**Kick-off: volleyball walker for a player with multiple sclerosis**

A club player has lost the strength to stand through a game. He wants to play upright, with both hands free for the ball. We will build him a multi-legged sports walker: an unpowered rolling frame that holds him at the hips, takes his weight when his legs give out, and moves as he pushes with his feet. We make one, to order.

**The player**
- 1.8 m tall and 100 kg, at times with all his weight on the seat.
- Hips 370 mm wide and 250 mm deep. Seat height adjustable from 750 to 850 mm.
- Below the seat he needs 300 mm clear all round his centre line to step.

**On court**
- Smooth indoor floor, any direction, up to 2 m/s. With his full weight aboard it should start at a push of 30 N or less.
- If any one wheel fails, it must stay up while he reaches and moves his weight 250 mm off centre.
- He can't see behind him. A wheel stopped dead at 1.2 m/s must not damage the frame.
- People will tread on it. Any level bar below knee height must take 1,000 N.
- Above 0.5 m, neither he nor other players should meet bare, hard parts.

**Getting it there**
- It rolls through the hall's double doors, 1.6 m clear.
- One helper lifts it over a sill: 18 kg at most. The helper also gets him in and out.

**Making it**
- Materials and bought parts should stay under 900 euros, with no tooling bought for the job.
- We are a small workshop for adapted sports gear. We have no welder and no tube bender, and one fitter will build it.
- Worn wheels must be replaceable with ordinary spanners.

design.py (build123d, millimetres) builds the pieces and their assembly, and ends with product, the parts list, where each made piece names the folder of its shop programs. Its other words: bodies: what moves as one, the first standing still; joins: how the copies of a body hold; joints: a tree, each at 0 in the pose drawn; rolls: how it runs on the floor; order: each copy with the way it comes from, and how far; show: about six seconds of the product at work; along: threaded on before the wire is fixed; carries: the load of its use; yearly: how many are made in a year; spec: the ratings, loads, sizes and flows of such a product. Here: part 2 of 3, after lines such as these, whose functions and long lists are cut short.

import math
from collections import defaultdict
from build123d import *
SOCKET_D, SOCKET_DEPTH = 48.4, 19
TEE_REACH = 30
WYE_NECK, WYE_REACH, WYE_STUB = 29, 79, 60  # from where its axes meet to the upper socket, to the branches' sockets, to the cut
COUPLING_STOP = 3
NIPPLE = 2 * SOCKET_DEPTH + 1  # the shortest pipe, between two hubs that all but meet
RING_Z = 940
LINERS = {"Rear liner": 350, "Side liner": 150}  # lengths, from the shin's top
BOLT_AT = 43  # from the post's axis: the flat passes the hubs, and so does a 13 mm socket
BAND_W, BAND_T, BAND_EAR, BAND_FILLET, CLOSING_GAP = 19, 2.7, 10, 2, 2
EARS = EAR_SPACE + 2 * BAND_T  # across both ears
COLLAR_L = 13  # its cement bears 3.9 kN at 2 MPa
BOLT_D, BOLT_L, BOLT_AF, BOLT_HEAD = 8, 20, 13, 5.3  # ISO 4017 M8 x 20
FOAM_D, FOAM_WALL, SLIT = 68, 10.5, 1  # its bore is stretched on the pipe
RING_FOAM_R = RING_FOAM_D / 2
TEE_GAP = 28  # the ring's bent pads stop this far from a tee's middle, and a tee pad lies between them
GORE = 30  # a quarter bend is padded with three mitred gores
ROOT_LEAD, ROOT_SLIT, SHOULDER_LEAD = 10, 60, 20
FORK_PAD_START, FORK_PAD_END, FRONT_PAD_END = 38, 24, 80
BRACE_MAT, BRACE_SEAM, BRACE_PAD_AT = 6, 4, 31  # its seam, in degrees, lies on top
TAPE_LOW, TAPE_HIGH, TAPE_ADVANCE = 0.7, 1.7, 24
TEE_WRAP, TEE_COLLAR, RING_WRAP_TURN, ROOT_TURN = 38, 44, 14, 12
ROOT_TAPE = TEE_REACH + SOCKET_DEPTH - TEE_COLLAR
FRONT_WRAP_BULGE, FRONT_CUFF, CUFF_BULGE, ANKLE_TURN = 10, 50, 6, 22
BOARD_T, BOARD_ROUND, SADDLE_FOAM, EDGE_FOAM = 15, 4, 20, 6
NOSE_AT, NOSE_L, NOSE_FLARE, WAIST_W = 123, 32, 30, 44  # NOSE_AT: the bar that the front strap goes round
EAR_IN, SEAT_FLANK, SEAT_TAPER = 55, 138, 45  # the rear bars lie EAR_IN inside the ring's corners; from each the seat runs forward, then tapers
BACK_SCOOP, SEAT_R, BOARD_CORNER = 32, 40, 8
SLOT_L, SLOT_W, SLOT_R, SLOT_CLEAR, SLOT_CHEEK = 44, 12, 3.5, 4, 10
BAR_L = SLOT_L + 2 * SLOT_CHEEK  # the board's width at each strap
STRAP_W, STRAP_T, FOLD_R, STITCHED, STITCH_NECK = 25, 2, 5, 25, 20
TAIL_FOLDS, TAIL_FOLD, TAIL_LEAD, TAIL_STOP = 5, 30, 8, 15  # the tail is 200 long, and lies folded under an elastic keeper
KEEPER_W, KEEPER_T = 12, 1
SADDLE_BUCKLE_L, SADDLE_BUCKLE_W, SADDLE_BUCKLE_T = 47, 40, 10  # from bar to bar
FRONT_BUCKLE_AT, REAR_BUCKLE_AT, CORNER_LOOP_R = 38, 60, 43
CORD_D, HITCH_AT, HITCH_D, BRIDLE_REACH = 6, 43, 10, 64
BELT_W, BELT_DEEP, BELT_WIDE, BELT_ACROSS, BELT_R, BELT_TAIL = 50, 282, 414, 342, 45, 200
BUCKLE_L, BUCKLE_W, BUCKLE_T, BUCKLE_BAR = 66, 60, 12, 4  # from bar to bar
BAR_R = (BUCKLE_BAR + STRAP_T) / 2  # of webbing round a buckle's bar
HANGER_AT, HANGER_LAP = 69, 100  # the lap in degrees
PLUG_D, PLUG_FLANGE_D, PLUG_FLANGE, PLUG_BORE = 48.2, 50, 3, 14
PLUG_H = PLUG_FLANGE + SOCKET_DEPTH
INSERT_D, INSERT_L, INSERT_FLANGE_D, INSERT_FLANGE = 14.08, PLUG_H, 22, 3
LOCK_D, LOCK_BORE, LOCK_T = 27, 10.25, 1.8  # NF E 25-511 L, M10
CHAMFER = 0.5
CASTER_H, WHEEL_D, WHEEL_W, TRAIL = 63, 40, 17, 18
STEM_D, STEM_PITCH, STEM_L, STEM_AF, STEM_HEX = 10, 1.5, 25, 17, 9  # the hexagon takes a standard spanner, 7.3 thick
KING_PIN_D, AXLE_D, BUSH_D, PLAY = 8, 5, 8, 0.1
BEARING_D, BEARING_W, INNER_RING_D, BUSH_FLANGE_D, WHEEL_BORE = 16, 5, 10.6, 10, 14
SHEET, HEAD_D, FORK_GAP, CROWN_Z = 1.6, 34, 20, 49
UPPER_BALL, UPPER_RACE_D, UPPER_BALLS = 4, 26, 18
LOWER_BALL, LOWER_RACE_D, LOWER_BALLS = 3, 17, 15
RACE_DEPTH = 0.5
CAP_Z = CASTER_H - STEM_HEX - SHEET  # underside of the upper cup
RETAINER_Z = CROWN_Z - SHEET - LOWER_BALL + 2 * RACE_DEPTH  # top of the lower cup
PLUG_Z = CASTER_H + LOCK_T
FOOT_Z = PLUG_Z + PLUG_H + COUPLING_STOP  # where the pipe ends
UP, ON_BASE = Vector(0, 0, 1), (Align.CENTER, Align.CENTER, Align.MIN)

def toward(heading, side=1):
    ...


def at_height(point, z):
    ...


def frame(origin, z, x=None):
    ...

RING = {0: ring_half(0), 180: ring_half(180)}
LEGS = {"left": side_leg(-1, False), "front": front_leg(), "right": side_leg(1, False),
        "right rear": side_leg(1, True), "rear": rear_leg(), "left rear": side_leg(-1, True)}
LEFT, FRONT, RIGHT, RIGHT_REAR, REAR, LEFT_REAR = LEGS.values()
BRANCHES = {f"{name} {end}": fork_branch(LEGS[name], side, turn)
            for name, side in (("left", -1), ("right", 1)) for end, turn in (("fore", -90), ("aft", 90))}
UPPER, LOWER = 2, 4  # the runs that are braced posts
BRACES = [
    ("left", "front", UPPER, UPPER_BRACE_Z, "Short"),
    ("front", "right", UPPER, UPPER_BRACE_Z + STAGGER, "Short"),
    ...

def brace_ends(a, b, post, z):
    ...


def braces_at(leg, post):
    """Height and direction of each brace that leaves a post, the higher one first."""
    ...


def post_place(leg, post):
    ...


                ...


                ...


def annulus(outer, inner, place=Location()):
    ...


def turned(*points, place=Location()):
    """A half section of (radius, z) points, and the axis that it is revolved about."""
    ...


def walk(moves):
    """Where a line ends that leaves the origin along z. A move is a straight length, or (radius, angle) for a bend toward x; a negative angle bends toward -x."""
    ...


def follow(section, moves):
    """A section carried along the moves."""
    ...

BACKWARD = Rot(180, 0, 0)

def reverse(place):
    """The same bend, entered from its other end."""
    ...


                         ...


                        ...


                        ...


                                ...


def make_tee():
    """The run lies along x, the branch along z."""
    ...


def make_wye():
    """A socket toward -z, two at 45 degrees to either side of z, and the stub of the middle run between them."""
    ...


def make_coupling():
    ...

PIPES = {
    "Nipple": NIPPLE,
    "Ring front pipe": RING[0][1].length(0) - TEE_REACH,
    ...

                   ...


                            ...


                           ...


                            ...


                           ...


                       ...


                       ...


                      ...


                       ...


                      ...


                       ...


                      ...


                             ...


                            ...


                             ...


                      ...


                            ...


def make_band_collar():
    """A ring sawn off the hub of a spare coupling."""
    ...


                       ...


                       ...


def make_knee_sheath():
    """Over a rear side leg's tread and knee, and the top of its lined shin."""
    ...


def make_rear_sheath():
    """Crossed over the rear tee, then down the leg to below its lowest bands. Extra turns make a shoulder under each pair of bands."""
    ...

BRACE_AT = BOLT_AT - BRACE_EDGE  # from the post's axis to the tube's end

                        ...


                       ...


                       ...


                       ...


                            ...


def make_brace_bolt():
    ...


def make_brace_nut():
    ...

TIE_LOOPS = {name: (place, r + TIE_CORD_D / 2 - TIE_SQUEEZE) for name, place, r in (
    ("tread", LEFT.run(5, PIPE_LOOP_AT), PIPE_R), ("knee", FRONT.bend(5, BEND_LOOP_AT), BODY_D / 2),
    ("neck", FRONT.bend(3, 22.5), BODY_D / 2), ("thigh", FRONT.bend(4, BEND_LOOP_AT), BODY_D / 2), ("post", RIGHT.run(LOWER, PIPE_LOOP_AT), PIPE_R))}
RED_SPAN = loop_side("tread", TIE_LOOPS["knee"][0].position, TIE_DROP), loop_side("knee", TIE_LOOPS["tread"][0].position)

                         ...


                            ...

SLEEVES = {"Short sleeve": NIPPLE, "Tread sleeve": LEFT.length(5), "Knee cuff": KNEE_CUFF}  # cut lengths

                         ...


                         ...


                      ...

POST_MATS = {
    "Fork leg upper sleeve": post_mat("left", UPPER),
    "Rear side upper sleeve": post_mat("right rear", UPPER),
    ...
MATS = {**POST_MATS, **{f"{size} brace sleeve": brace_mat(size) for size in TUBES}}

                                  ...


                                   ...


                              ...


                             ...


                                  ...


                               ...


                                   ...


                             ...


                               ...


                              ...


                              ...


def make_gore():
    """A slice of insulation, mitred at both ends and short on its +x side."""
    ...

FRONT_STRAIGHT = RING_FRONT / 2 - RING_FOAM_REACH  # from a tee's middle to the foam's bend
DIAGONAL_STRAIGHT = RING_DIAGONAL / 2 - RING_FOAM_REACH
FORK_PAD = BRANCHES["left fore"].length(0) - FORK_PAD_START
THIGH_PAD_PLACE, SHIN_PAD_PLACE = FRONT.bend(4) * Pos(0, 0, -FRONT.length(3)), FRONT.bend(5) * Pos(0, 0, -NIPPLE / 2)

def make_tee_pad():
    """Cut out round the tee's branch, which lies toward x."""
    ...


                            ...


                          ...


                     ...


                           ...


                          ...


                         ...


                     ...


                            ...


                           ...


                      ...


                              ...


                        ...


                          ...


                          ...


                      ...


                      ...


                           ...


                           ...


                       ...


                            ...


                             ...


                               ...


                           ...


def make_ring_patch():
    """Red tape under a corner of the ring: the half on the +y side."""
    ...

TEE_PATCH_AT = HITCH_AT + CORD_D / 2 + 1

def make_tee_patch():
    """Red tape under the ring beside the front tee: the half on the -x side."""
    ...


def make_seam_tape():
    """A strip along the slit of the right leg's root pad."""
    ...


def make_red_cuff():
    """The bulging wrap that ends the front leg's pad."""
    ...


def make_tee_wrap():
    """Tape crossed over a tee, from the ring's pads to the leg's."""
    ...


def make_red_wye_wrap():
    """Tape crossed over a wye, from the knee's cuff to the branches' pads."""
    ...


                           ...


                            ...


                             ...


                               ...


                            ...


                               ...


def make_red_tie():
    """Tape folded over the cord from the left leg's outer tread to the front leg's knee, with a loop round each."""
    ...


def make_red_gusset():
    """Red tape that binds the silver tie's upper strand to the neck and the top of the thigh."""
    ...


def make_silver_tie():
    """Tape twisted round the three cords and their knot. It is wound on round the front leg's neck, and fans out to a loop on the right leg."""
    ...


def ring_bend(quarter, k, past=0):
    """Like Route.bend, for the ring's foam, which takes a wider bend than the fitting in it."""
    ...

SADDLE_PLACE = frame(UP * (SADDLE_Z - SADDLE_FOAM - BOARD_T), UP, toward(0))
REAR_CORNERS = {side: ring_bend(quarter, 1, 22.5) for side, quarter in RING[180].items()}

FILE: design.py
# The three bars that the straps go round, each with x outward. A bar is as wide as the board is thick
NOSE_BAR = Pos(NOSE_AT, 0, 0)
EAR_BARS = {side: Pos(at_height((SADDLE_PLACE.inverse() * corner).position, 0)) * Rot(0, 0, 180 + 22.5 * side) * Pos(-EAR_IN, 0, 0) for side, corner in REAR_CORNERS.items()}
BARS = [NOSE_BAR, *EAR_BARS.values()]
SLOT_AT = -(BOARD_T + SLOT_W) / 2  # from a bar's middle


def board_outline():
    """Each half runs from the nose through the waist and the seat's shoulder, round an ear, to the scoop under the tail bone."""
    shoulder, *ear = ((EAR_BARS[-1] * Pos(BOARD_T / 2 - back, y)).position for back, y in ((SEAT_FLANK, -BAR_L / 2), (0, -BAR_L / 2), (0, BAR_L / 2), (BACK_SCOOP, BAR_L / 2)))
    tip = NOSE_AT + BOARD_T / 2
    waist_front = tip - NOSE_L - (BAR_L - WAIST_W) / 2 / math.tan(math.radians(NOSE_FLARE))
    waist_back = shoulder.X + (shoulder.Y - WAIST_W / 2) / math.tan(math.radians(SEAT_TAPER))
    half = [(tip, BAR_L / 2, BOARD_CORNER), (tip - NOSE_L, BAR_L / 2, 2 * BOARD_CORNER), (waist_front, WAIST_W / 2, SEAT_R), (waist_back, WAIST_W / 2, SEAT_R),
            (shoulder.X, shoulder.Y, SEAT_R), *((point.X, point.Y, r) for point, r in zip(ear, (BOARD_CORNER, BOARD_CORNER, 2 * BOARD_CORNER)))]
    corners = half + [(x, -y, r) for x, y, r in reversed(half)]
    with BuildSketch(mode=Mode.PRIVATE) as outline:
        Polygon(*((x, y) for x, y, _ in corners), align=None)
        for x, y, r in corners:
            fillet(outline.vertices().sort_by_distance((x, y, 0))[0], r)
    return outline.face()


def slot_outlines():
    with BuildSketch(mode=Mode.PRIVATE) as slots:
        with Locations(*(bar * Pos(SLOT_AT, 0) for bar in BARS)):
            RectangleRounded(SLOT_W, SLOT_L, SLOT_R)
    return slots.faces()


def pad_outline():
    """The board's outline with its edge padding, and a window at each strap that leaves the slot free."""
    with BuildSketch(mode=Mode.PRIVATE) as outline:
        add(board_outline())
        offset(amount=EDGE_FOAM)
        with Locations(*(bar * Pos(SLOT_AT - SLOT_W / 2 - SLOT_CLEAR, 0) for bar in BARS)):
            RectangleRounded(BAR_L, SLOT_L + SLOT_CLEAR / 2, SLOT_R, align=(Align.MIN, Align.CENTER), mode=Mode.SUBTRACT)
    return outline.face()


def make_saddle_board():
    """Birch plywood; its edges are rounded for the webbing."""
    with BuildPart() as board:
        extrude(board_outline(), amount=BOARD_T, dir=UP)
        extrude(slot_outlines(), amount=BOARD_T, dir=UP, mode=Mode.SUBTRACT)
        rims = board.edges().group_by(Axis.Z)
        fillet(rims[0] + rims[-1], BOARD_ROUND)
    return board.part


def make_saddle_pad():
    """Closed-cell exercise mat."""
    with BuildPart() as part:
        extrude(pad_outline(), amount=SADDLE_FOAM, dir=UP)
    return part.part


def edge_strip(index):
    """Foam strip, stuck round the board's edge from one window to the next."""
    with BuildSketch(mode=Mode.PRIVATE) as rim:
        add(pad_outline())
        add(board_outline(), mode=Mode.SUBTRACT)
    with BuildPart() as strip:
        extrude(rim.faces().sort_by(Axis.Y)[index], amount=BOARD_T, dir=UP)
    return strip.part


def make_saddle_flank(): return edge_strip(2)
def make_saddle_back_strip(): return edge_strip(1)


def make_saddle_wrap():
    """Tape round pads and board."""
    with BuildPart() as tape:
        with BuildSketch(Plane.XY.offset(-TAPE_LOW)):
            add(pad_outline())
            offset(amount=TAPE_LOW)
        extrude(amount=BOARD_T + SADDLE_FOAM + 2 * TAPE_LOW, dir=UP)
        extrude(pad_outline(), amount=BOARD_T + SADDLE_FOAM, dir=UP, mode=Mode.SUBTRACT)
        extrude(board_outline(), amount=BOARD_T, dir=UP, mode=Mode.SUBTRACT)
    return tape.part


def hanging(top, bar):
    """The line from `top` down to one of the saddle's bars, with x away from the user, and its length."""
    place = Plane(SADDLE_PLACE * bar * Pos(0, 0, BOARD_T / 2))
    down = place.origin - top
    return frame(top, down, down.cross(place.y_dir)), down.length


LAP = STRAP_T + 2 * PLAY  # from layer to layer
BAR_LOOP_R = math.sqrt(2) * (BOARD_T / 2 - BOARD_ROUND) + BOARD_ROUND + STRAP_T / 2
NECK_L = (BAR_R * (1 + cos(STITCH_NECK)) - LAP - FOLD_R * (1 - cos(STITCH_NECK))) / sin(STITCH_NECK)
SEWN_END = [STITCHED, (FOLD_R, STITCH_NECK), NECK_L, (BAR_R, -180 - STITCH_NECK)]  # round a buckle's fixed bar, bar-tacked by its maker
FOLDED_TAIL = [(BAR_R, -180), TAIL_LEAD + TAIL_FOLD, *[(LAP / 2, 180), TAIL_FOLD, (LAP / 2, -180), TAIL_FOLD] * (TAIL_FOLDS // 2), (LAP / 2, 180), TAIL_STOP]


class Loop:
    """A strap that hangs `drop` down a line, from a round of radius r to a bar of the saddle."""

    def __init__(self, line, length, drop, r, buckle_at):
        lean = math.degrees(math.asin((r - BAR_LOOP_R) / (length - drop)))
        side = (length - drop) * cos(lean)
        fixed_bar = line * Pos(0, 0, drop) * Rot(0, -lean, 0) * Pos(r, 0, buckle_at)
        self.moves = [*SEWN_END, buckle_at, (r, 180 + 2 * lean), side, (BAR_LOOP_R, 180 - 2 * lean), side - buckle_at - SADDLE_BUCKLE_L, *FOLDED_TAIL]
        self.place = fixed_bar * Rot(0, 180, 0) * walk(SEWN_END).inverse()
        self.buckle = fixed_bar * Pos(BAR_R, 0, SADDLE_BUCKLE_L / 2) * Rot(0, -90, 0)


BRIDLE_LINE = hanging(RING[0][1].corners[0], NOSE_BAR)
FRONT_LOOP = Loop(*BRIDLE_LINE, BRIDLE_REACH, (CORD_D + STRAP_T) / 2, FRONT_BUCKLE_AT)
CORNER_SAG = CORNER_LOOP_R - STRAP_T / 2 - RING_FOAM_R  # the load draws each rear loop against the padding
REAR_LOOPS = {side: Loop(*hanging(corner.position, EAR_BARS[side]), CORNER_SAG, CORNER_LOOP_R, REAR_BUCKLE_AT) for side, corner in REAR_CORNERS.items()}


def webbing(width, moves):
    return follow(Face(Wire.make_rect(STRAP_T, width)), moves)


def saddle_strap(loop):
    stack = 2 * BAR_R + (TAIL_FOLDS - 1) * LAP  # from the loop to the tail's outer fold
    with BuildPart() as strap:
        add(webbing(STRAP_W, loop.moves))
        with BuildSketch(Plane(walk(loop.moves[:-len(FOLDED_TAIL)]) * Pos(-stack / 2, 0, -TAIL_LEAD - LAP))):
            Rectangle(stack + STRAP_T + KEEPER_T, STRAP_W + KEEPER_T)
            offset(amount=-KEEPER_T, mode=Mode.SUBTRACT)
        extrude(amount=-KEEPER_W)
    return strap.part


def make_saddle_strap(): return saddle_strap(FRONT_LOOP)
def make_rear_saddle_strap(): return saddle_strap(REAR_LOOPS[1])


def make_saddle_anchor():
    """The bridle: the ring lies along y, and the strap pulls along z. Each hitch is drawn as one turn and a knot."""
    knot, bight = Vector(0, HITCH_AT, RING_FOAM_R + CORD_D), Vector(0, STRAP_W / 2 + CORD_D / 2, BRIDLE_REACH)
    with BuildPart() as cord:
        with Locations((0, 0, BRIDLE_REACH)):
            Cylinder(CORD_D / 2, 2 * bight.Y, rotation=(90, 0, 0))
        for turn in (Rot(0, 0, 0), Rot(0, 0, 180)):
            with Locations(turn * Pos(0, HITCH_AT, 0)):
                Torus(RING_FOAM_R, CORD_D / 2, rotation=(90, 0, 0))
            with Locations(turn * Pos(knot)):
                Sphere(HITCH_D / 2)
            with Locations(turn * Pos(bight)):
                Sphere(CORD_D / 2 + PLAY)
            extrude(annulus(CORD_D / 2 - PLAY, 0, turn * frame(knot, bight - knot)), amount=(bight - knot).length)
    return cord.part


def round_hips():
    """From the buckle's fixed bar once round the inside of the ring, through the adjuster, and back along the outside as the tail."""
    reach, bend = BELT_R * math.tan(math.radians(22.5)), (BELT_R, 45)
    front, side = (BELT_ACROSS * math.sqrt(2) - width for width in (BELT_DEEP, BELT_WIDE))
    lead, flank = (front - BUCKLE_L) / 2 - reach, [bend, (BELT_WIDE - front) / math.sqrt(2) - 2 * reach, bend]
    half = [*flank, side - 2 * reach, *flank]
    tail_lead = lead + LAP * math.sqrt(2) - 2 * BAR_R
    return [*SEWN_END, lead, *half, front - 2 * reach, *half, lead, (BAR_R, -180), tail_lead, (BELT_R, -45), BELT_TAIL - tail_lead - BELT_R * math.pi / 4]


def make_belt(): return webbing(BELT_W, round_hips())


def make_hanger():
    """It starts behind the belt's middle, and goes round the belt's edges and the ring, which lies toward x."""
    r, edge = RING_FOAM_R + STRAP_T / 2, BAR_R
    ring = at_height(RING[0][1].corners[0], 0).length - BELT_DEEP / 2 + STRAP_T
    apart = math.hypot(ring - edge, BELT_W / 2)
    splay = math.degrees(math.asin((r - edge) / apart) - math.asin(BELT_W / 2 / apart))
    half = [BELT_W / 2, (edge, 90 - splay), math.sqrt(apart ** 2 - (r - edge) ** 2)]
    with BuildPart() as hanger:
        add(webbing(STRAP_W, [*half, (r, 180 + 2 * splay), *half[::-1]]))
        with Locations(Pos(ring, 0, 0) * Rot(0, 180, 0) * Rot(0, 180 - HANGER_LAP / 2, 0) * Pos(r + STRAP_T, 0, 0) * Rot(0, 180, 0)):
            add(webbing(STRAP_W, [(r + STRAP_T, HANGER_LAP)]))
    return hanger.part


# Length, width and thickness of each buckle, and the width of its webbing
BELT_BUCKLE, SADDLE_BUCKLE = (BUCKLE_L, BUCKLE_W, BUCKLE_T, BELT_W), (SADDLE_BUCKLE_L, SADDLE_BUCKLE_W, SADDLE_BUCKLE_T, STRAP_W)


def buckle_end(way, length, width, thickness, webbing):
    """The frame and bar that the webbing goes round; the buckle lies along x, and its bars along y. An adjuster is drawn as one bar."""
    inner = length / 2 - BUCKLE_BAR / 2 - 2 * STRAP_T
    with BuildPart() as end:
        with Locations((way * (inner + length / 2 + BUCKLE_BAR) / 2, 0, 0)):
            Box(length / 2 + BUCKLE_BAR - inner, width, thickness - 2)
            Box(length, webbing + 2, thickness, mode=Mode.SUBTRACT)
        with Locations((way * length / 2, 0, 0)):
            Cylinder(BUCKLE_BAR / 2, width - 2, rotation=(90, 0, 0))
        with Locations((way * (inner - BUCKLE_BAR / 2), 0, 0)):
            Box(BUCKLE_BAR, width, thickness - 2)
    return end.part, inner - BUCKLE_BAR


def buckle_socket(length, width, thickness, webbing):
    end, half = buckle_end(-1, length, width, thickness, webbing)
    with BuildPart() as socket:
        Box(2 * half, width, thickness - 2)
        Box(2 * half, width - 4, thickness - 5, mode=Mode.SUBTRACT)
        with Locations((-half / 3, width / 2), (-half / 3, -width / 2)):
            Cylinder(half / 2, thickness, mode=Mode.SUBTRACT)
        add(end)
    return socket.part


def buckle_prong(length, width, thickness, webbing):
    """A guide and two sprung arms, whose barbs come out in the socket's notches."""
    end, half = buckle_end(1, length, width, thickness, webbing)
    edge = width / 2 - 2.2
    arm = [(half, edge), (half / 8, edge), (half / 8, edge + 2), (-half / 2, edge + 1), (-0.75 * half, edge - 3), (half, edge - 3)]
    with BuildPart() as prong:
        with BuildSketch():
            Polygon(*arm, align=None)
            mirror(about=Plane.XZ)
            with Locations((half / 4, 0)):
                Rectangle(1.5 * half, 2 * BUCKLE_BAR)
        extrude(amount=(thickness - 5) / 2 - PLAY, both=True)
        add(end)
    return prong.part


def make_belt_buckle_socket(): return buckle_socket(*BELT_BUCKLE)
def make_belt_buckle_prong(): return buckle_prong(*BELT_BUCKLE)
def make_saddle_buckle_socket(): return buckle_socket(*SADDLE_BUCKLE)
def make_saddle_buckle_prong(): return buckle_prong(*SADDLE_BUCKLE)


# ---------------------------------------------------------------- foot
def make_foot_plug():
    """Its spigot fits a 1-1/2 inch socket."""
    with BuildPart() as plug:
        Cylinder(PLUG_FLANGE_D / 2, PLUG_FLANGE, align=ON_BASE)
        Cylinder(PLUG_D / 2, PLUG_H, align=ON_BASE)
        Hole(PLUG_BORE / 2)
        rims = plug.edges().filter_by(GeomType.CIRCLE).group_by(Axis.Z)
        chamfer([*rims[0].sort_by(SortBy.RADIUS)[-1:], *rims[-1]], CHAMFER)
    return plug.part


def make_insert():
    """Knurled, tapped M10 for the caster's stem. The stem clamps the lock washer on its end, and the plug lies between that and the flange."""
    with BuildPart() as insert:
        Cylinder(INSERT_D / 2, INSERT_L, align=ON_BASE)
        with Locations((0, 0, INSERT_L)):
            Cylinder(INSERT_FLANGE_D / 2, INSERT_FLANGE, align=ON_BASE)
        chamfer(insert.edges().filter_by(GeomType.CIRCLE).sort_by(Axis.Z)[0], CHAMFER)
        Hole(STEM_D / 2)
    return insert.part


def make_lock_washer():
    """A serrated spring washer, drawn flat as it is when tight and without its teeth."""
    with BuildPart() as washer:
        Cylinder(LOCK_D / 2, LOCK_T, align=ON_BASE)
        Hole(LOCK_BORE / 2)
    return washer.part


# ---------------------------------------------------------------- caster, all parts about the swivel's axis, with the floor at z = 0
UPPER_ROW_Z = CROWN_Z + UPPER_BALL / 2 - RACE_DEPTH
LOWER_ROW_Z = CROWN_Z - SHEET - LOWER_BALL / 2 + RACE_DEPTH
RACES = {"upper": (UPPER_RACE_D, UPPER_BALL, UPPER_ROW_Z), "lower": (LOWER_RACE_D, LOWER_BALL, LOWER_ROW_Z)}
AXLE_PLANE = Plane(origin=(TRAIL, 0, WHEEL_D / 2), x_dir=(1, 0, 0), z_dir=(0, 1, 0))
CHEEK_OUT = FORK_GAP / 2 + SHEET
BEARING_AT = WHEEL_W / 2 - BEARING_W  # from the wheel's middle to the floor of each seat
OTHER_SIDE = Location(AXLE_PLANE) * BACKWARD * Location(AXLE_PLANE).inverse()


def race(row):
    d, ball, z = RACES[row]
    return Pos(0, 0, z) * Solid.make_torus(d / 2, ball / 2 + 0.02)


def make_caster_stem():
    """Stem, hexagon and king pin in one; its end is riveted under the retainer."""
    foot = RETAINER_Z - SHEET
    with BuildPart() as stem:
        revolve(*turned((0, foot - 1.5), (KING_PIN_D / 2, foot - 1.5), (KING_PIN_D / 2 + 1.5, foot), (KING_PIN_D / 2 - 0.5, foot), (KING_PIN_D / 2 - 0.5, RETAINER_Z),
                        (KING_PIN_D / 2, RETAINER_Z), (KING_PIN_D / 2, CASTER_H), (STEM_D / 2, CASTER_H), (STEM_D / 2, CASTER_H + STEM_L - 1),
                        (STEM_D / 2 - 1, CASTER_H + STEM_L), (0, CASTER_H + STEM_L)))
        with BuildSketch(Plane.XY.offset(CASTER_H - STEM_HEX)):
            RegularPolygon(STEM_AF / 2, 6, major_radius=False)
        extrude(amount=STEM_HEX)
    return stem.part


def make_caster_cap():
    """The upper race; its skirt keeps dirt out."""
    r, top = HEAD_D / 2, CAP_Z + SHEET
    with BuildPart() as cap:
        revolve(*turned((KING_PIN_D / 2, CAP_Z), (r - 1, CAP_Z), (r - 1, CROWN_Z + 0.5), (r, CROWN_Z + 0.5), (r, top), (KING_PIN_D / 2, top)))
        fillet(cap.edges().group_by(Axis.Z)[-1].sort_by(SortBy.LENGTH)[-1], 2)
        add(race("upper"), mode=Mode.SUBTRACT)
    return cap.part


def make_caster_retainer():
    r = LOWER_RACE_D / 2 + LOWER_BALL / 2 + 1
    with BuildPart() as retainer:
        revolve(*turned((KING_PIN_D / 2 - 0.5, RETAINER_Z - SHEET), (r - 1, RETAINER_Z - SHEET), (r, RETAINER_Z - 0.5), (r, RETAINER_Z + 1),
                        (r - 0.8, RETAINER_Z + 1), (r - 0.8, RETAINER_Z), (KING_PIN_D / 2 - 0.5, RETAINER_Z)))
        add(race("lower"), mode=Mode.SUBTRACT)
    return retainer.part


def ball_row(row, count):
    """Balls in a thin cage."""
    d, ball, z = RACES[row]
    with BuildPart() as balls:
        extrude(annulus(d / 2 + ball / 5, d / 2 - ball / 5, Pos(0, 0, z - 0.25)), amount=0.5)
        with Locations((0, 0, z)):
            with PolarLocations(d / 2, count):
                Sphere(ball / 2)
    return balls.part


def make_upper_balls(): return ball_row("upper", UPPER_BALLS)
def make_lower_balls(): return ball_row("lower", LOWER_BALLS)


def make_caster_fork():
    """A pressed cup whose skirt runs down into two cheeks; the wheel trails toward +x."""
    r, eye = HEAD_D / 2 - 0.5, 6.5
    axle = Vector(TRAIL, WHEEL_D / 2)

    def plan(inset):
        """Seen from above: the round head, narrowing to the cheeks."""
        with BuildSketch(mode=Mode.PRIVATE) as outline:
            Circle(r - inset)
            with Locations((TRAIL + eye / 2, 0)):
                Rectangle(3 * eye, 2 * (CHEEK_OUT - inset))
            with BuildLine():
                Polyline((3, r - inset - 0.3), (TRAIL - eye, CHEEK_OUT - inset), (TRAIL - eye, inset - CHEEK_OUT), (3, 0.3 + inset - r), close=True)
            make_face()
        return outline.sketch

    with BuildPart() as fork:
        extrude(plan(0), amount=CROWN_Z)
        fillet(fork.edges().group_by(Axis.Z)[-1], 1.2)
        extrude(plan(SHEET), amount=CROWN_Z - SHEET, mode=Mode.SUBTRACT)
        with BuildSketch(Plane.XZ):
            with Locations(axle):
                Circle(eye)
            Polygon((-r, CROWN_Z), (-r, CROWN_Z - 9), (-r + 8, CROWN_Z - 17), axle + Vector(-eye, -eye) * 0.7, axle + Vector(eye, 0), (r + 1, CROWN_Z - 5), (r - 1, CROWN_Z), align=None)
        extrude(amount=HEAD_D, both=True, mode=Mode.INTERSECT)
        Cylinder(KING_PIN_D / 2 + PLAY / 2, 3 * CROWN_Z, mode=Mode.SUBTRACT)
        with BuildSketch(AXLE_PLANE):
            Circle(AXLE_D / 2)
        extrude(amount=HEAD_D, both=True, mode=Mode.SUBTRACT)
        add([race("upper"), race("lower")], mode=Mode.SUBTRACT)
    return fork.part


def make_caster_axle():
    half = [(AXLE_D / 2, CHEEK_OUT), (AXLE_D - 0.5, CHEEK_OUT), (AXLE_D - 1, CHEEK_OUT + 1), (AXLE_D / 2 - 0.5, CHEEK_OUT + 1.8), (0, CHEEK_OUT + 2)]
    with BuildPart() as axle:
        revolve(*turned(*[(r, -z) for r, z in reversed(half)], *half, place=Location(AXLE_PLANE)))
    return axle.part


def make_caster_bush():
    """A flange lies between each bearing and the fork's cheek. The two halves, which meet in the middle, are drawn as one."""
    half = [(BUSH_D / 2, WHEEL_W / 2), (BUSH_FLANGE_D / 2, WHEEL_W / 2), (BUSH_FLANGE_D / 2, FORK_GAP / 2), (AXLE_D / 2, FORK_GAP / 2)]
    with BuildPart() as bush:
        revolve(*turned(*half, *[(r, -z) for r, z in reversed(half)], place=Location(AXLE_PLANE)))
    return bush.part


def bearing_ring(outside, bore):
    """The balls and seals are drawn as part of the outer ring."""
    with BuildPart() as ring:
        with BuildSketch(AXLE_PLANE.offset(BEARING_AT)):
            Circle(outside / 2)
            Circle(bore / 2, mode=Mode.SUBTRACT)
        extrude(amount=BEARING_W)
    return ring.part


def make_bearing_inner_ring(): return bearing_ring(INNER_RING_D, BUSH_D)
def make_bearing_outer_ring(): return bearing_ring(BEARING_D, INNER_RING_D + PLAY)


def make_caster_wheel():
    r, seat, side = WHEEL_D / 2, BEARING_D / 2, WHEEL_W / 2
    half = [(WHEEL_BORE / 2, BEARING_AT), (seat, BEARING_AT), (seat, side), (seat + 2, side), (seat + 3, side - 2), (r - 8, side - 2), (r - 6.5, side), (r, side)]
    with BuildPart() as wheel:
        revolve(*turned(*half, *[(x, -z) for x, z in reversed(half)], place=Location(AXLE_PLANE)))
        fillet(wheel.edges().filter_by(GeomType.CIRCLE).group_by(SortBy.RADIUS)[-1], 5)
    return wheel.part


# ---------------------------------------------------------------- where each copy goes, what holds it, and when it is put on
PLACES, JOINS = defaultdict(list), []
STAGES = defaultdict(list)


def fit(piece, place, *on, join="glue"):
    """Adds a copy, joined to the copies `on`, and gives its name."""
    PLACES[piece].append(place)
    name = f"{piece}-{len(PLACES[piece])}"
    JOINS.extend([name, other, join] for other in on)
    return name


def push(stage, name, way, travel=40):
    STAGES[stage].append({"put": [name], "from": list(way), "travel": travel})
    return name


def cement(stage, piece, place, on, way):
    """Pipe and fittings are joined with ABS solvent cement."""
    return push(stage, fit(piece, place, on), way)


def lay(stage, piece, place, *on, how, join="glue"):
    """What is wound, tied or opened in its place."""
    name = fit(piece, place, *on, join=join)
    STAGES[stage].append({"put": [name], "in_place": how})
    return name


def cover(piece, place, *on):
    """Foam is opened at its slit or seam, which lies toward x, and closed round the pipe. Mat is stuck down with contact cement;
    insulation is held by its own stretch and the tape, and is listed as a press fit."""
    name = fit(piece, place, *on, join="glue" if piece in MATS else "press")
    if piece in (*SLEEVES, *POST_MATS):  # short pieces are pushed on from the side, slit first
        return push("foam", name, -Plane(place).x_dir, FOAM_D)
    STAGES["foam"].append({"put": [name], "in_place": "opened"})
    return name


def pad_tee(place, *beside):
    """Closes the gap between two of the ring's pads, and is glued to both."""
    name = cover("Tee pad", place * Pos(TEE_GAP, 0, 0) * Rot(0, -90, 0))
    JOINS.extend([name, other, "glue"] for other in beside)


def tape(piece, place, *on):
    return lay("tape", piece, place, *on, how="wound")


# The whole frame is first put together dry, with its braces on and its eight feet on a full-size plan on the floor. Every socket
# then gets a witness line, and is cemented to that line. The ring is cemented as two halves, and the side pipes join them.
TEES, CORNER_PADS, side_pipes = {}, {}, []
for heading, half in RING.items():
    stage = f"ring {heading}"
    middle_place = frame(half[1].corners[0], toward(heading), toward(heading + 90))
    middle = fit("Tee", middle_place)
    STAGES[stage].append({"put": [middle]})
    TEES["rear" if heading else "front"] = middle, middle_place
    for side, quarter in half.items():
        last = cement(stage, "Ring front pipe", quarter.run(0, TEE_REACH), middle, quarter.way(0))
        corner = cement(stage, "Eighth bend", quarter.bend(1), last, quarter.way(0))
        last = cement(stage, "Nipple", quarter.run(1), corner, quarter.way(1))
        tee_place = frame((quarter.corners[1] + quarter.corners[2]) / 2, toward(heading + 45 * side), quarter.way(1))
        tee = cement(stage, "Tee", tee_place, last, quarter.way(1))
        TEES[{(0, 1): "right", (0, -1): "left", (180, 1): "left rear", (180, -1): "right rear"}[heading, side]] = tee, tee_place
        last = cement(stage, "Nipple", quarter.run(1, NIPPLE + 2 * TEE_REACH), tee, quarter.way(1))
        last = cement(stage, "Eighth bend", quarter.bend(2), last, quarter.way(1))
        corner_pad = CORNER_PADS[heading, side] = cover("Ring corner pad", ring_bend(quarter, 1) * Pos(0, 0, TEE_GAP - FRONT_STRAIGHT), corner)
        side_pad = cover("Ring side pad", ring_bend(quarter, 2) * Pos(0, 0, TEE_GAP - DIAGONAL_STRAIGHT), last)
        pad_tee(tee_place, corner_pad, side_pad)
        if heading == 0:
            side_pipes.append(cement(stage, "Ring side pipe", quarter.run(2), last, quarter.way(2)))
        else:
            JOINS.append([last, side_pipes[side > 0], "glue"])
        if heading:
            tape("Ring front band", quarter.run(0, TEE_WRAP), corner_pad)
        else:
            tape("Tee patch", quarter.run(0, TEE_PATCH_AT, x=UP), corner_pad)
        tape("Ring corner wrap", ring_bend(quarter, 1), corner_pad)
        tape("Ring diagonal wrap", reverse(ring_bend(quarter, 1, 45)) * Pos(0, 0, TEE_WRAP - DIAGONAL_STRAIGHT), corner_pad)
        tape("Ring side wrap", ring_bend(quarter, 2) * Pos(0, 0, TEE_WRAP - DIAGONAL_STRAIGHT), side_pad)
        if side > 0:
            tape("Ring patch", reverse(ring_bend(quarter, 1, 45 - RING_WRAP_TURN)), corner_pad)
        tape("Tee wrap", tee_place, corner_pad, side_pad)
    pad_tee(middle_place, CORNER_PADS[heading, 1], CORNER_PADS[heading, -1])
    tape("Tee wrap", middle_place, corner_pad)

# Each leg from the ring down: the pipe after each bend
SIDE_PIPES = ["Side slope pipe", "Upper post", "Nipple", "Lower post", "Tread pipe"]
LEG_PIPES = {
    "left": SIDE_PIPES,
    "right": SIDE_PIPES,
    "front": ["End slope pipe", "Front post", "Front thigh pipe", "Nipple", "Front shin pipe", "Front ankle pipe"],
    "right rear": [*SIDE_PIPES, "Side shin"],
    "left rear": [*SIDE_PIPES, "Side shin"],
    "rear": ["End slope pipe", "Rear post", "Nipple", "Rear shin"],
}

LINED = {"Rear shin": "Rear liner", "Side shin": "Side liner"}


def lined_shin(name, piece, place, on):
    """The liner is bonded in on the bench, before the shin is cemented into its knee."""
    shin = fit(piece, place, on)
    tube = fit(LINED[piece], place, shin)
    STAGES["legs"].append({"group": f"{name} shin", "steps": [{"put": [shin]}, {"put": [tube], "from": list(UP), "travel": LINERS[LINED[piece]] + 10}]})
    push("legs", f"@{name} shin", -UP)
    return shin


def slide_bands(name, k, post):
    """The bands are slid on loose, and turn to meet their braces. A collar is cemented under the lowest, unless that stands on the hub or the sheath."""
    leg, braces = LEGS[name], braces_at(name, k)
    if not braces:
        return
    foot, seat = leg.point(k, leg.length(k)).Z, braces[-1][0] - BAND_W / 2
    for z, way in braces:
        piece, core = ("Wide brace band", "Rear sheath-1") if leg is REAR else ("Brace band", post)
        push("legs", fit(piece, frame(at_height(leg.corners[k], z), UP, way), core, join="clamp"), -UP, z - foot + BAND_W)
    if leg is not REAR and seat - foot - SOCKET_DEPTH >= COLLAR_L:
        push("legs", fit("Band collar", Pos(at_height(leg.corners[k], seat - COLLAR_L)), post), -UP, seat - foot + BAND_W)


BENDS, RUNS, WYES, FEET = {}, {}, {}, {}
for name, pipes in LEG_PIPES.items():
    leg, last = LEGS[name], TEES[name][0]
    for k in range(1, len(leg.corners) - 1):
        fitting, place = "Street bend" if k == 1 else "Quarter bend" if leg.square(k) else "Eighth bend", leg.bend(k)
        if k > len(pipes):  # its spigot goes straight into the fork's wye
            fitting, place = "Street quarter bend", reverse(leg.bend(k, 90))
        last = BENDS[name, k] = cement("legs", fitting, place, last, leg.way(k - 1))
        if k <= len(pipes):
            piece = pipes[k - 1]
            last = RUNS[name, k] = lined_shin(name, piece, leg.run(k), last) if piece in LINED else cement("legs", piece, leg.run(k), last, leg.way(k))
            slide_bands(name, k, last)
    if f"{name} fore" not in BRANCHES:
        FEET[name] = last, leg.corners[-1]
        continue
    wye_place = frame(leg.corners[-1], -UP, at_height(BRANCHES[f"{name} fore"].way(0), 0))
    wye = cement("legs", "Wye", wye_place, last, -UP)
    WYES[name] = wye_place, wye
    for end in (f"{name} fore", f"{name} aft"):
        branch = BRANCHES[end]
        RUNS[end, 0] = cement("legs", "Fork pipe", branch.run(0, WYE_REACH), wye, branch.way(0))
        BENDS[end, 1] = cement("legs", "Eighth bend", branch.bend(1), RUNS[end, 0], branch.way(0))
        FEET[end] = cement("legs", "Fork ankle pipe", branch.run(1), BENDS[end, 1], -UP), branch.corners[-1]

# Sheaths: the pipe is roughened and the glass tape wound on wet. The rear leg's bands still gape, and are slid to and fro to let it under them
rear_sheath = lay("legs", "Rear sheath", Location(), *(RUNS["rear", k] for k in (1, UPPER, LOWER)), TEES["rear"][0], how="wound")
for name in ("right rear", "left rear"):
    lay("legs", "Knee sheath", LEGS[name].bend(6) * Pos(0, 0, -PIPES["Tread pipe"]), RUNS[name, 5], BENDS[name, 6], RUNS[name, 6], how="wound")

# Braces: each is slid between the ears of its two bands, an upper one from above, and bolted with the nuts on the inner side
BRACE_LINES = {}
for a, b, k, z, size in BRACES:
    start, end = brace_ends(a, b, k, z)
    way = (end - start).normalized()
    inward = UP.cross(way)
    tube = push("braces", fit(f"{size} brace", frame(start + way * BRACE_AT, way, inward)), UP if k == UPPER else -UP)
    for pin in (start + way * BOLT_AT, end - way * BOLT_AT):
        push("braces", fit("Brace bolt", frame(pin - inward * EARS / 2, -inward, UP)), -inward, BOLT_L + 5)
        push("braces", fit("Brace nut", frame(pin + inward * EARS / 2, inward, UP)), inward, BOLT_L)
    BRACE_LINES[a, b, k] = frame(start, way, UP), (end - start).length, f"{size} brace sleeve", tube

# Feet. The way in which each wheel trails, in degrees from +x.
TRAILS = {"left fore": -70, "left aft": -60, "front": -50, "right fore": -25, "right aft": -30, "right rear": -170, "rear": -150, "left rear": -45}
CASTER_PARTS = {"frame": ["Caster stem", "Caster cap", "Caster retainer"],
                "swivel": ["Caster fork", "Upper balls", "Lower balls", "Caster axle", "Caster bush", "Bearing inner ring"],
                "wheel": ["Caster wheel", "Bearing outer ring"]}
PAIRED = ("Bearing inner ring", "Bearing outer ring")  # one on each side of the wheel
BODIES, JOINTS = {"frame": []}, []
for name, (ankle, point) in FEET.items():
    floor = Pos(point.X, point.Y, 0) * Rot(0, 0, TRAILS[name])
    coupling = cement("feet", "Coupling", floor * Pos(0, 0, FOOT_Z - COUPLING_STOP / 2), ankle, -UP)
    plug = fit("Foot plug", floor * Pos(0, 0, PLUG_Z), coupling)
    insert = fit("Insert", floor * Pos(0, 0, PLUG_Z), plug, join="press")
    STAGES["feet"].append({"group": f"{name} plug", "steps": [{"put": [plug]}, {"put": [insert], "from": [0, 0, 1], "travel": 30}]})
    push("feet", f"@{name} plug", -UP)
    push("feet", fit("Lock washer", floor * Pos(0, 0, CASTER_H)), -UP)
    caster = {body: [fit(part, place) for part in parts for place in ([floor, floor * OTHER_SIDE] if part in PAIRED else [floor])]
              for body, parts in CASTER_PARTS.items()}
    STAGES["feet"].append({"put": sum(caster.values(), []), "from": [0, 0, -1], "travel": 40})
    BODIES["frame"] += caster["frame"]
    BODIES[f"{name} fork"], BODIES[f"{name} wheel"] = caster["swivel"], caster["wheel"]
    axle = Plane(floor * Location(AXLE_PLANE))
    JOINTS += [{"name": f"{name} swivel", "type": "hinge", "on": "frame", "moves": f"{name} fork", "at": [point.X, point.Y, CROWN_Z], "axis": [0, 0, 1]},
               {"name": f"{name} roll", "type": "hinge", "on": f"{name} fork", "moves": f"{name} wheel", "at": list(axle.origin), "axis": list(axle.z_dir)}]

# The ties' cords go on the bare frame, as it stands unloaded
red_cord = lay("cords", "Red tie cord", Location(), RUNS["left", 5], BENDS["front", 5], how="tied", join="tie")
silver_cord = lay("cords", "Silver tie cord", Location(), BENDS["front", 3], BENDS["front", 4], RUNS["right", LOWER], how="tied", join="tie")

# Foam on the legs: the bent pads, the quarter bends with the number of their gores, the straight sleeves
GORES = {"left": {3: 3, 4: 3, 5: 2, 6: 3}, "right": {3: 3, 4: 3, 5: 2, 6: 3}, "right rear": {3: 3, 4: 3, 5: 3, 6: 3}, "left rear": {3: 3, 4: 3, 6: 3}, "rear": {3: 3, 4: 3}}
LEG_SLEEVES = {
    "left": {2: "Fork leg upper sleeve", 3: "Short sleeve", 4: "Fork leg lower sleeve", 5: "Tread sleeve", 6: "Knee cuff"},
    "right": {2: "Fork leg upper sleeve", 3: "Short sleeve", 4: "Right lower sleeve", 5: "Tread sleeve", 6: "Knee cuff"},
    "right rear": {2: "Rear side upper sleeve", 3: "Short sleeve", 4: "Rear side lower sleeve", 5: "Tread sleeve", 6: "Short sleeve"},
    "left rear": {2: "Rear side upper sleeve", 3: "Short sleeve", 4: "Rear side lower sleeve", 5: "Tread sleeve", 6: "Short sleeve"},
    "rear": {2: "Rear post sleeve", 3: "Short sleeve", 4: "Rear shin sleeve"},
    "front": {2: "Front post sleeve"},
}
ROOT_PADS = {"left": "Long root pad", "right": "Right root pad", "right rear": "Long root pad", "left rear": "Long root pad"}
SLITS = {("left", 5): RED_SPAN[0] - TIE_LOOPS["tread"][0].position}  # the red tie's cord comes out through the tread sleeve's slit
ON_BEND, ON_RUN = {}, {}  # the foam on each bend and run
for name, leg in LEGS.items():
    root = ON_RUN[name, 1] = cover(ROOT_PADS.get(name, "Root pad"), leg.bend(1) * Pos(0, 0, -ROOT_LEAD), RUNS[name, 1])
    shoulder_place = leg.bend(2) * Pos(0, 0, -SHOULDER_LEAD)
    shoulder = cover("Shoulder pad", shoulder_place)
    tape("Silver root wrap" if name == "right rear" else "Red root wrap", leg.bend(1) * Pos(0, 0, -ROOT_TAPE), root)
    if name in ("front", "right", "right rear"):
        tape("Root edge", leg.bend(1, ROOT_TURN), root)
    tape("Shoulder wrap", shoulder_place, shoulder)
    for k, piece in LEG_SLEEVES[name].items():
        gripped = [] if piece in ("Short sleeve", "Knee cuff") else [rear_sheath if leg is REAR else RUNS[name, k]]
        ON_RUN[name, k] = cover(piece, post_place(name, k) if braces_at(name, k) else leg.run(k, x=SLITS.get((name, k), -leg.way(k - 1))), *gripped)
    JOINS.append([shoulder, ON_RUN[name, UPPER], "glue"])
    for k, count in GORES.get(name, {}).items():  # the mitres are glued
        ON_BEND[name, k] = [cover("Gore", leg.bend(k, n * GORE) * Rot(0, GORE / 2, 0)) for n in range(count)]
        row = [ON_RUN[name, k - 1], *ON_BEND[name, k], ON_RUN[name, k]][:None if count * GORE == 90 else -1]
        JOINS += [[a, b, "glue"] for a, b in zip(row, row[1:])]
thigh_pad = ON_RUN["front", 3] = cover("Front thigh pad", THIGH_PAD_PLACE, RUNS["front", 3])
shin_pad = ON_RUN["front", 5] = cover("Front shin pad", SHIN_PAD_PLACE, RUNS["front", 5])
for name, branch in BRANCHES.items():
    place = branch.bend(1) * Pos(0, 0, -FORK_PAD)
    ON_RUN[name, 0] = ON_RUN[name, 1] = cover("Fork pad", place, RUNS[name, 0])
    if name != "right fore":
        tape("Red fork wrap 96" if name == "left fore" else "Red fork wrap 48", place, ON_RUN[name, 0])
ON_BRACE = {key: cover(piece, line * Pos(0, 0, BRACE_PAD_AT), tube) for key, (line, _, piece, tube) in BRACE_LINES.items()}

# Tape on the straights: leg, run, start, colour, width
BANDS = [
    ("left", 3, 0, "Silver", 8), ("left", 3, 8, "Red", 30), ("left", 4, 0, "Silver", 16), ("left", 5, 48, "Red", 24), ("left", 6, 0, "Red", 38),
    *((name, 1, 0, "Red", FORK_PAD_END) for name in BRANCHES),
    ("right", 3, 0, "Silver", 16), ("right", 5, 24, "Red", 48), ("right", 6, 0, "Red", 38),
    ("right fore", 0, 56, "Red", 48),
    ("front", 3, 0, "Red", 72), ("front", 3, 72, "Silver", 48), ("front", 3, 150, "Red", 48),
    ("front", 5, 0, "Red", 72), ("front", 5, 72, "Red", 48), ("front", 5, 120, "Red", 38),
    ("right rear", 3, 3, "Silver", 32), ("right rear", 4, 2, "Silver", 16), ("right rear", 5, 0, "Red", 48), ("right rear", 6, 0, "Red", 38),
    ("left rear", 2, 72, "Silver", 16), ("left rear", 3, 0, "Silver", 38), ("left rear", 5, 0, "Red", 72), ("left rear", 6, 0, "Red", 38),
    ("rear", 3, 0, "Silver", 38),
]
for name, k, start, colour, width in BANDS:
    tape(f"{colour} band {width}", {**LEGS, **BRANCHES}[name].run(k, start), ON_RUN[name, k])

# Tape on the quarter bends: leg, bend, first gore, colour, angle
QUARTER_WRAPS = [
    ("left", 4, 0, "Red", 30), ("left", 4, 1, "Silver", 60), ("left", 5, 0, "Red", 60), ("left", 6, 0, "Red", 90),
    ("right", 3, 1, "Silver", 60), ("right", 4, 0, "Silver", 90), ("right", 5, 0, "Red", 60), ("right", 6, 0, "Red", 90),
    ("right rear", 4, 0, "Silver", 30), ("right rear", 5, 0, "Red", 90), ("right rear", 6, 0, "Red", 90),
    ("left rear", 3, 0, "Silver", 90), ("left rear", 4, 0, "Silver", 60), ("left rear", 6, 0, "Red", 90),
    ("rear", 3, 0, "Silver", 90), ("rear", 4, 0, "Red", 90),
]
for name, k, first, colour, angle in QUARTER_WRAPS:
    tape(f"{colour} bend wrap {angle}", LEGS[name].bend(k, first * GORE), *ON_BEND[name, k][first:first + angle // GORE])
tape("Red knee wrap", FRONT.bend(5), shin_pad)
tape("Red eighth wrap", FRONT.bend(6), shin_pad)
tape("Seam tape", RIGHT.bend(1, 45), ON_RUN["right", 1])
tape("Red cuff", FRONT.run(6, FRONT_PAD_END - FRONT_CUFF), shin_pad)
for end in ("fore", "aft"):
    tape("Red eighth wrap", BRANCHES[f"left {end}"].bend(1), ON_RUN[f"left {end}", 1])
    tape("Red ankle wrap", BRANCHES[f"right {end}"].bend(1, 45 - ANKLE_TURN), ON_RUN[f"right {end}", 1])
tape("Red wye wrap", *WYES["right"])
tape("Left post wrap", post_place("left", UPPER), ON_RUN["left", UPPER])
tape("Front post wrap", post_place("front", UPPER), ON_RUN["front", UPPER])
tape("Right upper wrap", post_place("right", UPPER), ON_RUN["right", UPPER])
tape("Red left post wrap", post_place("left", LOWER), ON_RUN["left", LOWER])
tape("Right post wrap", post_place("right", LOWER), ON_RUN["right", LOWER])
tape("Red rear post wrap", post_place("right rear", LOWER), ON_RUN["right rear", LOWER])

# Tape on the braces: brace, part of its length, colour
for key, part, colour in [(("left", "front", UPPER), 0.5, "Silver"), (("left rear", "left", UPPER), 0.25, "Silver"),
                          (("left rear", "left", UPPER), 0.55, "Silver"), (("right rear", "rear", LOWER), 0.42, "Red"),
                          (("left rear", "left", LOWER), 0.09, "Silver"), (("left rear", "left", LOWER), 0.91, "Silver"), (("right rear", "rear", LOWER), 0.1, "Silver")]:
    line, length = BRACE_LINES[key][:2]
    tape(f"{colour} brace band", line * Pos(0, 0, part * length - TAPE_ADVANCE / 2), ON_BRACE[key])

tape("Red tie", Location(), red_cord, ON_RUN["left", 5], thigh_pad, shin_pad)
silver_tie = tape("Silver tie", Location(), silver_cord, BENDS["front", 3], ON_RUN["right", LOWER])
tape("Red gusset", Location(), silver_tie)


# The harness. All buckles are drawn shut, and have no joint
def lace(piece, place, *on, buckle=None):
    """Threads a strap, which comes with the two halves of its buckle if it has one. A saddle strap goes through its slot socket first."""
    if buckle:
        kind, seat = buckle
        STAGES["harness"].append({"put": [fit(f"{kind} buckle {half}", seat) for half in ("socket", "prong")], "from": list(Plane(seat).y_dir), "travel": BUCKLE_W})
    return lay("harness", piece, place, *on, how="threaded", join="tie")


board = fit("Saddle board", SADDLE_PLACE)
saddle = fit("Saddle pad", SADDLE_PLACE * Pos(0, 0, BOARD_T), board)
STAGES["saddle"] += [{"put": [board]}, {"put": [saddle], "from": list(UP), "travel": 30}]
for piece, turn in (("Saddle flank", Location()), ("Saddle flank", Pos(0, 0, BOARD_T) * BACKWARD), ("Saddle back strip", Location())):
    lay("saddle", piece, SADDLE_PLACE * turn, board, how="wound")
lay("saddle", "Saddle wrap", SADDLE_PLACE, saddle, board, how="wound")
STAGES["harness"] += [{"group": "saddle", "steps": STAGES["saddle"]}, {"put": ["@saddle"], "from": list(-UP), "travel": 100}]
bridle = lace("Saddle anchor", BRIDLE_LINE[0], CORNER_PADS[0, 1], CORNER_PADS[0, -1])
lace("Saddle strap", FRONT_LOOP.place, bridle, board, buckle=("Saddle", FRONT_LOOP.buckle))
for side, loop in REAR_LOOPS.items():
    lace("Rear saddle strap", loop.place, CORNER_PADS[180, side], board, buckle=("Saddle", loop.buckle))
belt_front = toward(0) * BELT_DEEP / 2 + UP * RING_Z
belt = lace("Belt", frame(belt_front + toward(90) * BUCKLE_L / 2, toward(90), toward(180)) * walk(SEWN_END).inverse(),
            buckle=("Belt", frame(belt_front + toward(0) * BAR_R, toward(0), toward(270))))
for (heading, side), corner_pad in CORNER_PADS.items():
    lace("Hanger", frame(toward(heading) * (BELT_DEEP / 2 - STRAP_T) + toward(heading + 90 * side) * HANGER_AT + UP * RING_Z, -UP, toward(heading)), corner_pad, belt)


AREAS, VOLUMES = {}, {}


def copies(piece, part):
    AREAS[piece] = part.area / 2e6  # one side, in square metres
    VOLUMES[piece] = part.volume / 1000  # cm3
    return [place * part for place in PLACES[piece]]


if __name__ == "__main__":
    assembly = Compound(children=[
        *copies("Tee", make_tee()),  # Tee
        *copies("Eighth bend", make_eighth_bend()),  # Eighth bend
        *copies("Street bend", make_street_bend()),  # Street bend
        *copies("Quarter bend", make_quarter_bend()),  # Quarter bend
        *copies("Street quarter bend", make_street_quarter_bend()),  # Street quarter bend
        *copies("Wye", make_wye()),  # Wye
        *copies("Coupling", make_coupling()),  # Coupling
        *copies("Nipple", make_nipple()),  # Nipple
        *copies("Ring front pipe", make_ring_front_pipe()),  # Ring front pipe
        *copies("Ring side pipe", make_ring_side_pipe()),  # Ring side pipe
        *copies("Side slope pipe", make_side_slope_pipe()),  # Side slope pipe
        *copies("End slope pipe", make_end_slope_pipe()),  # End slope pipe
        *copies("Upper post", make_upper_post()),  # Upper post
        *copies("Front post", make_front_post()),  # Front post
        *copies("Rear post", make_rear_post()),  # Rear post
        *copies("Lower post", make_lower_post()),  # Lower post
        *copies("Rear shin", make_rear_shin()),  # Rear shin
        *copies("Tread pipe", make_tread_pipe()),  # Tread pipe
        *copies("Side shin", make_side_shin()),  # Side shin
        *copies("Front thigh pipe", make_front_thigh_pipe()),  # Front thigh pipe
        *copies("Front shin pipe", make_front_shin_pipe()),  # Front shin pipe
        *copies("Front ankle pipe", make_front_ankle_pipe()),  # Front ankle pipe
        *copies("Fork pipe", make_fork_pipe()),  # Fork pipe
        *copies("Fork ankle pipe", make_fork_ankle_pipe()),  # Fork ankle pipe
        *copies("Band collar", make_band_collar()),  # Band collar
        *copies("Rear liner", make_rear_liner()),  # Rear liner
        *copies("Side liner", make_side_liner()),  # Side liner
        *copies("Rear sheath", make_rear_sheath()),  # Rear sheath
        *copies("Knee sheath", make_knee_sheath()),  # Knee sheath
        *copies("Red tie cord", make_red_tie_cord()),  # Red tie cord
        *copies("Silver tie cord", make_silver_tie_cord()),  # Silver tie cord
        *copies("Foot plug", make_foot_plug()),  # Foot plug
        *copies("Short sleeve", make_short_sleeve()),  # Short sleeve
        *copies("Tread sleeve", make_tread_sleeve()),  # Tread sleeve
        *copies("Knee cuff", make_knee_cuff()),  # Knee cuff
        *copies("Fork leg upper sleeve", make_fork_leg_upper_sleeve()),  # Fork leg upper sleeve
        *copies("Rear side upper sleeve", make_rear_side_upper_sleeve()),  # Rear side upper sleeve
        *copies("Front post sleeve", make_front_post_sleeve()),  # Front post sleeve
        *copies("Rear post sleeve", make_rear_post_sleeve()),  # Rear post sleeve
        *copies("Fork leg lower sleeve", make_fork_leg_lower_sleeve()),  # Fork leg lower sleeve
        *copies("Right lower sleeve", make_right_lower_sleeve()),  # Right lower sleeve
        *copies("Rear side lower sleeve", make_rear_side_lower_sleeve()),  # Rear side lower sleeve
        *copies("Rear shin sleeve", make_rear_shin_sleeve()),  # Rear shin sleeve
        *copies("Short brace sleeve", make_short_brace_sleeve()),  # Short brace sleeve
        *copies("Side brace sleeve", make_side_brace_sleeve()),  # Side brace sleeve
        *copies("Rear brace sleeve", make_rear_brace_sleeve()),  # Rear brace sleeve
        *copies("Ring corner pad", make_ring_corner_pad()),  # Ring corner pad
        *copies("Ring side pad", make_ring_side_pad()),  # Ring side pad
        *copies("Tee pad", make_tee_pad()),  # Tee pad
        *copies("Root pad", make_root_pad()),  # Root pad
        *copies("Right root pad", make_right_root_pad()),  # Right root pad
        *copies("Long root pad", make_long_root_pad()),  # Long root pad
        *copies("Shoulder pad", make_shoulder_pad()),  # Shoulder pad
        *copies("Fork pad", make_fork_pad()),  # Fork pad
        *copies("Front thigh pad", make_front_thigh_pad()),  # Front thigh pad
        *copies("Front shin pad", make_front_shin_pad()),  # Front shin pad
        *copies("Gore", make_gore()),  # Gore
        *copies("Short brace", make_short_brace()),  # Short brace
        *copies("Side brace", make_side_brace()),  # Side brace
        *copies("Rear brace", make_rear_brace()),  # Rear brace
        *copies("Brace band", make_brace_band()),  # Brace band
        *copies("Wide brace band", make_wide_brace_band()),  # Wide brace band
        *copies("Brace bolt", make_brace_bolt()),  # Brace bolt
        *copies("Brace nut", make_brace_nut()),  # Brace nut
        *copies("Insert", make_insert()),  # Insert
        *copies("Lock washer", make_lock_washer()),  # Lock washer
        *copies("Caster stem", make_caster_stem()),  # Caster stem
        *copies("Caster cap", make_caster_cap()),  # Caster cap
        *copies("Caster retainer", make_caster_retainer()),  # Caster retainer
        *copies("Caster fork", make_caster_fork()),  # Caster fork
        *copies("Upper balls", make_upper_balls()),  # Upper balls
        *copies("Lower balls", make_lower_balls()),  # Lower balls
        *copies("Caster axle", make_caster_axle()),  # Caster axle
        *copies("Caster bush", make_caster_bush()),  # Caster bush
        *copies("Bearing inner ring", make_bearing_inner_ring()),  # Bearing inner ring
        *copies("Bearing outer ring", make_bearing_outer_ring()),  # Bearing outer ring
        *copies("Caster wheel", make_caster_wheel()),  # Caster wheel
        *copies("Saddle board", make_saddle_board()),  # Saddle board
        *copies("Saddle pad", make_saddle_pad()),  # Saddle pad
        *copies("Saddle flank", make_saddle_flank()),  # Saddle flank
        *copies("Saddle back strip", make_saddle_back_strip()),  # Saddle back strip
        *copies("Saddle strap", make_saddle_strap()),  # Saddle strap
        *copies("Rear saddle strap", make_rear_saddle_strap()),  # Rear saddle strap
        *copies("Saddle anchor", make_saddle_anchor()),  # Saddle anchor
        *copies("Hanger", make_hanger()),  # Hanger
        *copies("Belt", make_belt()),  # Belt
        *copies("Belt buckle socket", make_belt_buckle_socket()),  # Belt buckle socket
        *copies("Belt buckle prong", make_belt_buckle_prong()),  # Belt buckle prong
        *copies("Saddle buckle socket", make_saddle_buckle_socket()),  # Saddle buckle socket
        *copies("Saddle buckle prong", make_saddle_buckle_prong()),  # Saddle buckle prong
        *copies("Ring front band", make_ring_front_band()),  # Ring front band
        *copies("Ring corner wrap", make_ring_corner_wrap()),  # Ring corner wrap
        *copies("Ring diagonal wrap", make_ring_diagonal_wrap()),  # Ring diagonal wrap
        *copies("Ring side wrap", make_ring_side_wrap()),  # Ring side wrap
        *copies("Ring patch", make_ring_patch()),  # Ring patch
        *copies("Tee patch", make_tee_patch()),  # Tee patch
        *copies("Tee wrap", make_tee_wrap()),  # Tee wrap
        *copies("Red root wrap", make_root_wrap()),  # Red root wrap
        *copies("Shoulder wrap", make_shoulder_wrap()),  # Shoulder wrap
        *copies("Root edge", make_root_edge()),  # Root edge
        *copies("Silver root wrap", make_root_wrap()),  # Silver root wrap
        *copies("Red band 38", make_band(38)),  # Red band 38
        *copies("Silver band 8", make_band(8)),  # Silver band 8
        *copies("Red band 30", make_band(30)),  # Red band 30
        *copies("Silver band 16", make_band(16)),  # Silver band 16
        *copies("Red band 24", make_band(24)),  # Red band 24
        *copies("Red fork wrap 96", make_fork_wrap(96)),  # Red fork wrap 96
        *copies("Red fork wrap 48", make_fork_wrap(48)),  # Red fork wrap 48
        *copies("Red wye wrap", make_red_wye_wrap()),  # Red wye wrap
        *copies("Red band 48", make_band(48)),  # Red band 48
        *copies("Silver band 32", make_band(32)),  # Silver band 32
        *copies("Red band 72", make_band(72)),  # Red band 72
        *copies("Silver band 48", make_band(48)),  # Silver band 48
        *copies("Silver band 38", make_band(38)),  # Silver band 38
        *copies("Red bend wrap 30", make_quarter_wrap(30)),  # Red bend wrap 30
        *copies("Silver bend wrap 60", make_quarter_wrap(60)),  # Silver bend wrap 60
        *copies("Red bend wrap 60", make_quarter_wrap(60)),  # Red bend wrap 60
        *copies("Red bend wrap 90", make_quarter_wrap(90)),  # Red bend wrap 90
        *copies("Silver bend wrap 90", make_quarter_wrap(90)),  # Silver bend wrap 90
        *copies("Silver bend wrap 30", make_quarter_wrap(30)),  # Silver bend wrap 30
        *copies("Red eighth wrap", make_eighth_wrap()),  # Red eighth wrap
        *copies("Red knee wrap", make_red_knee_wrap()),  # Red knee wrap
        *copies("Seam tape", make_seam_tape()),  # Seam tape
        *copies("Red cuff", make_red_cuff()),  # Red cuff
        *copies("Red ankle wrap", make_red_ankle_wrap()),  # Red ankle wrap
        *copies("Left post wrap", make_left_post_wrap()),  # Left post wrap
        *copies("Front post wrap", make_front_post_wrap()),  # Front post wrap
        *copies("Right upper wrap", make_right_upper_wrap()),  # Right upper wrap
        *copies("Red left post wrap", make_red_left_post_wrap()),  # Red left post wrap
        *copies("Right post wrap", make_right_post_wrap()),  # Right post wrap
        *copies("Red rear post wrap", make_red_rear_post_wrap()),  # Red rear post wrap
        *copies("Silver brace band", make_brace_wrap()),  # Silver brace band
        *copies("Red brace band", make_brace_wrap()),  # Red brace band
        *copies("Red tie", make_red_tie()),  # Red tie
        *copies("Silver tie", make_silver_tie()),  # Silver tie
        *copies("Red gusset", make_red_gusset()),  # Red gusset
        *copies("Saddle wrap", make_saddle_wrap()),  # Saddle wrap
    ])

BLACK, GREY, SILVER, RED = "#141416 plastic", "#58595d rubber", "#b4b7bd plastic", "#d8280f plastic"
STRAP = "adjustable strap, 25 mm polyester webbing with a quick-release buckle, 9 kN"
BELT = "gait belt, 50 mm polyester webbing with an adjustable side-release buckle, 1.5 kN"
CASTER = "swivel caster, 40 mm clear wheel on two sealed 2RS ball bearings, M10 x 25 stem, 60 kg"
FITTINGS = {"Tee": "vent tee", "Eighth bend": "1/8 bend, hub x hub", "Street bend": "1/8 street bend, spigot x hub",
            "Quarter bend": "1/4 bend, hub x hub", "Street quarter bend": "1/4 street bend, spigot x hub", "Wye": "double wye, all hub", "Coupling": "coupling"}


def made(piece, material, finish, **more):
    return {"folder": piece.lower().replace(" ", "_"), "material": material, "finish": finish, **more}


def thread(male, start, end):
    return {"threads": [{"male": male, "d": STEM_D, "pitch": STEM_PITCH, "from": [0, 0, start], "to": [0, 0, end]}]}
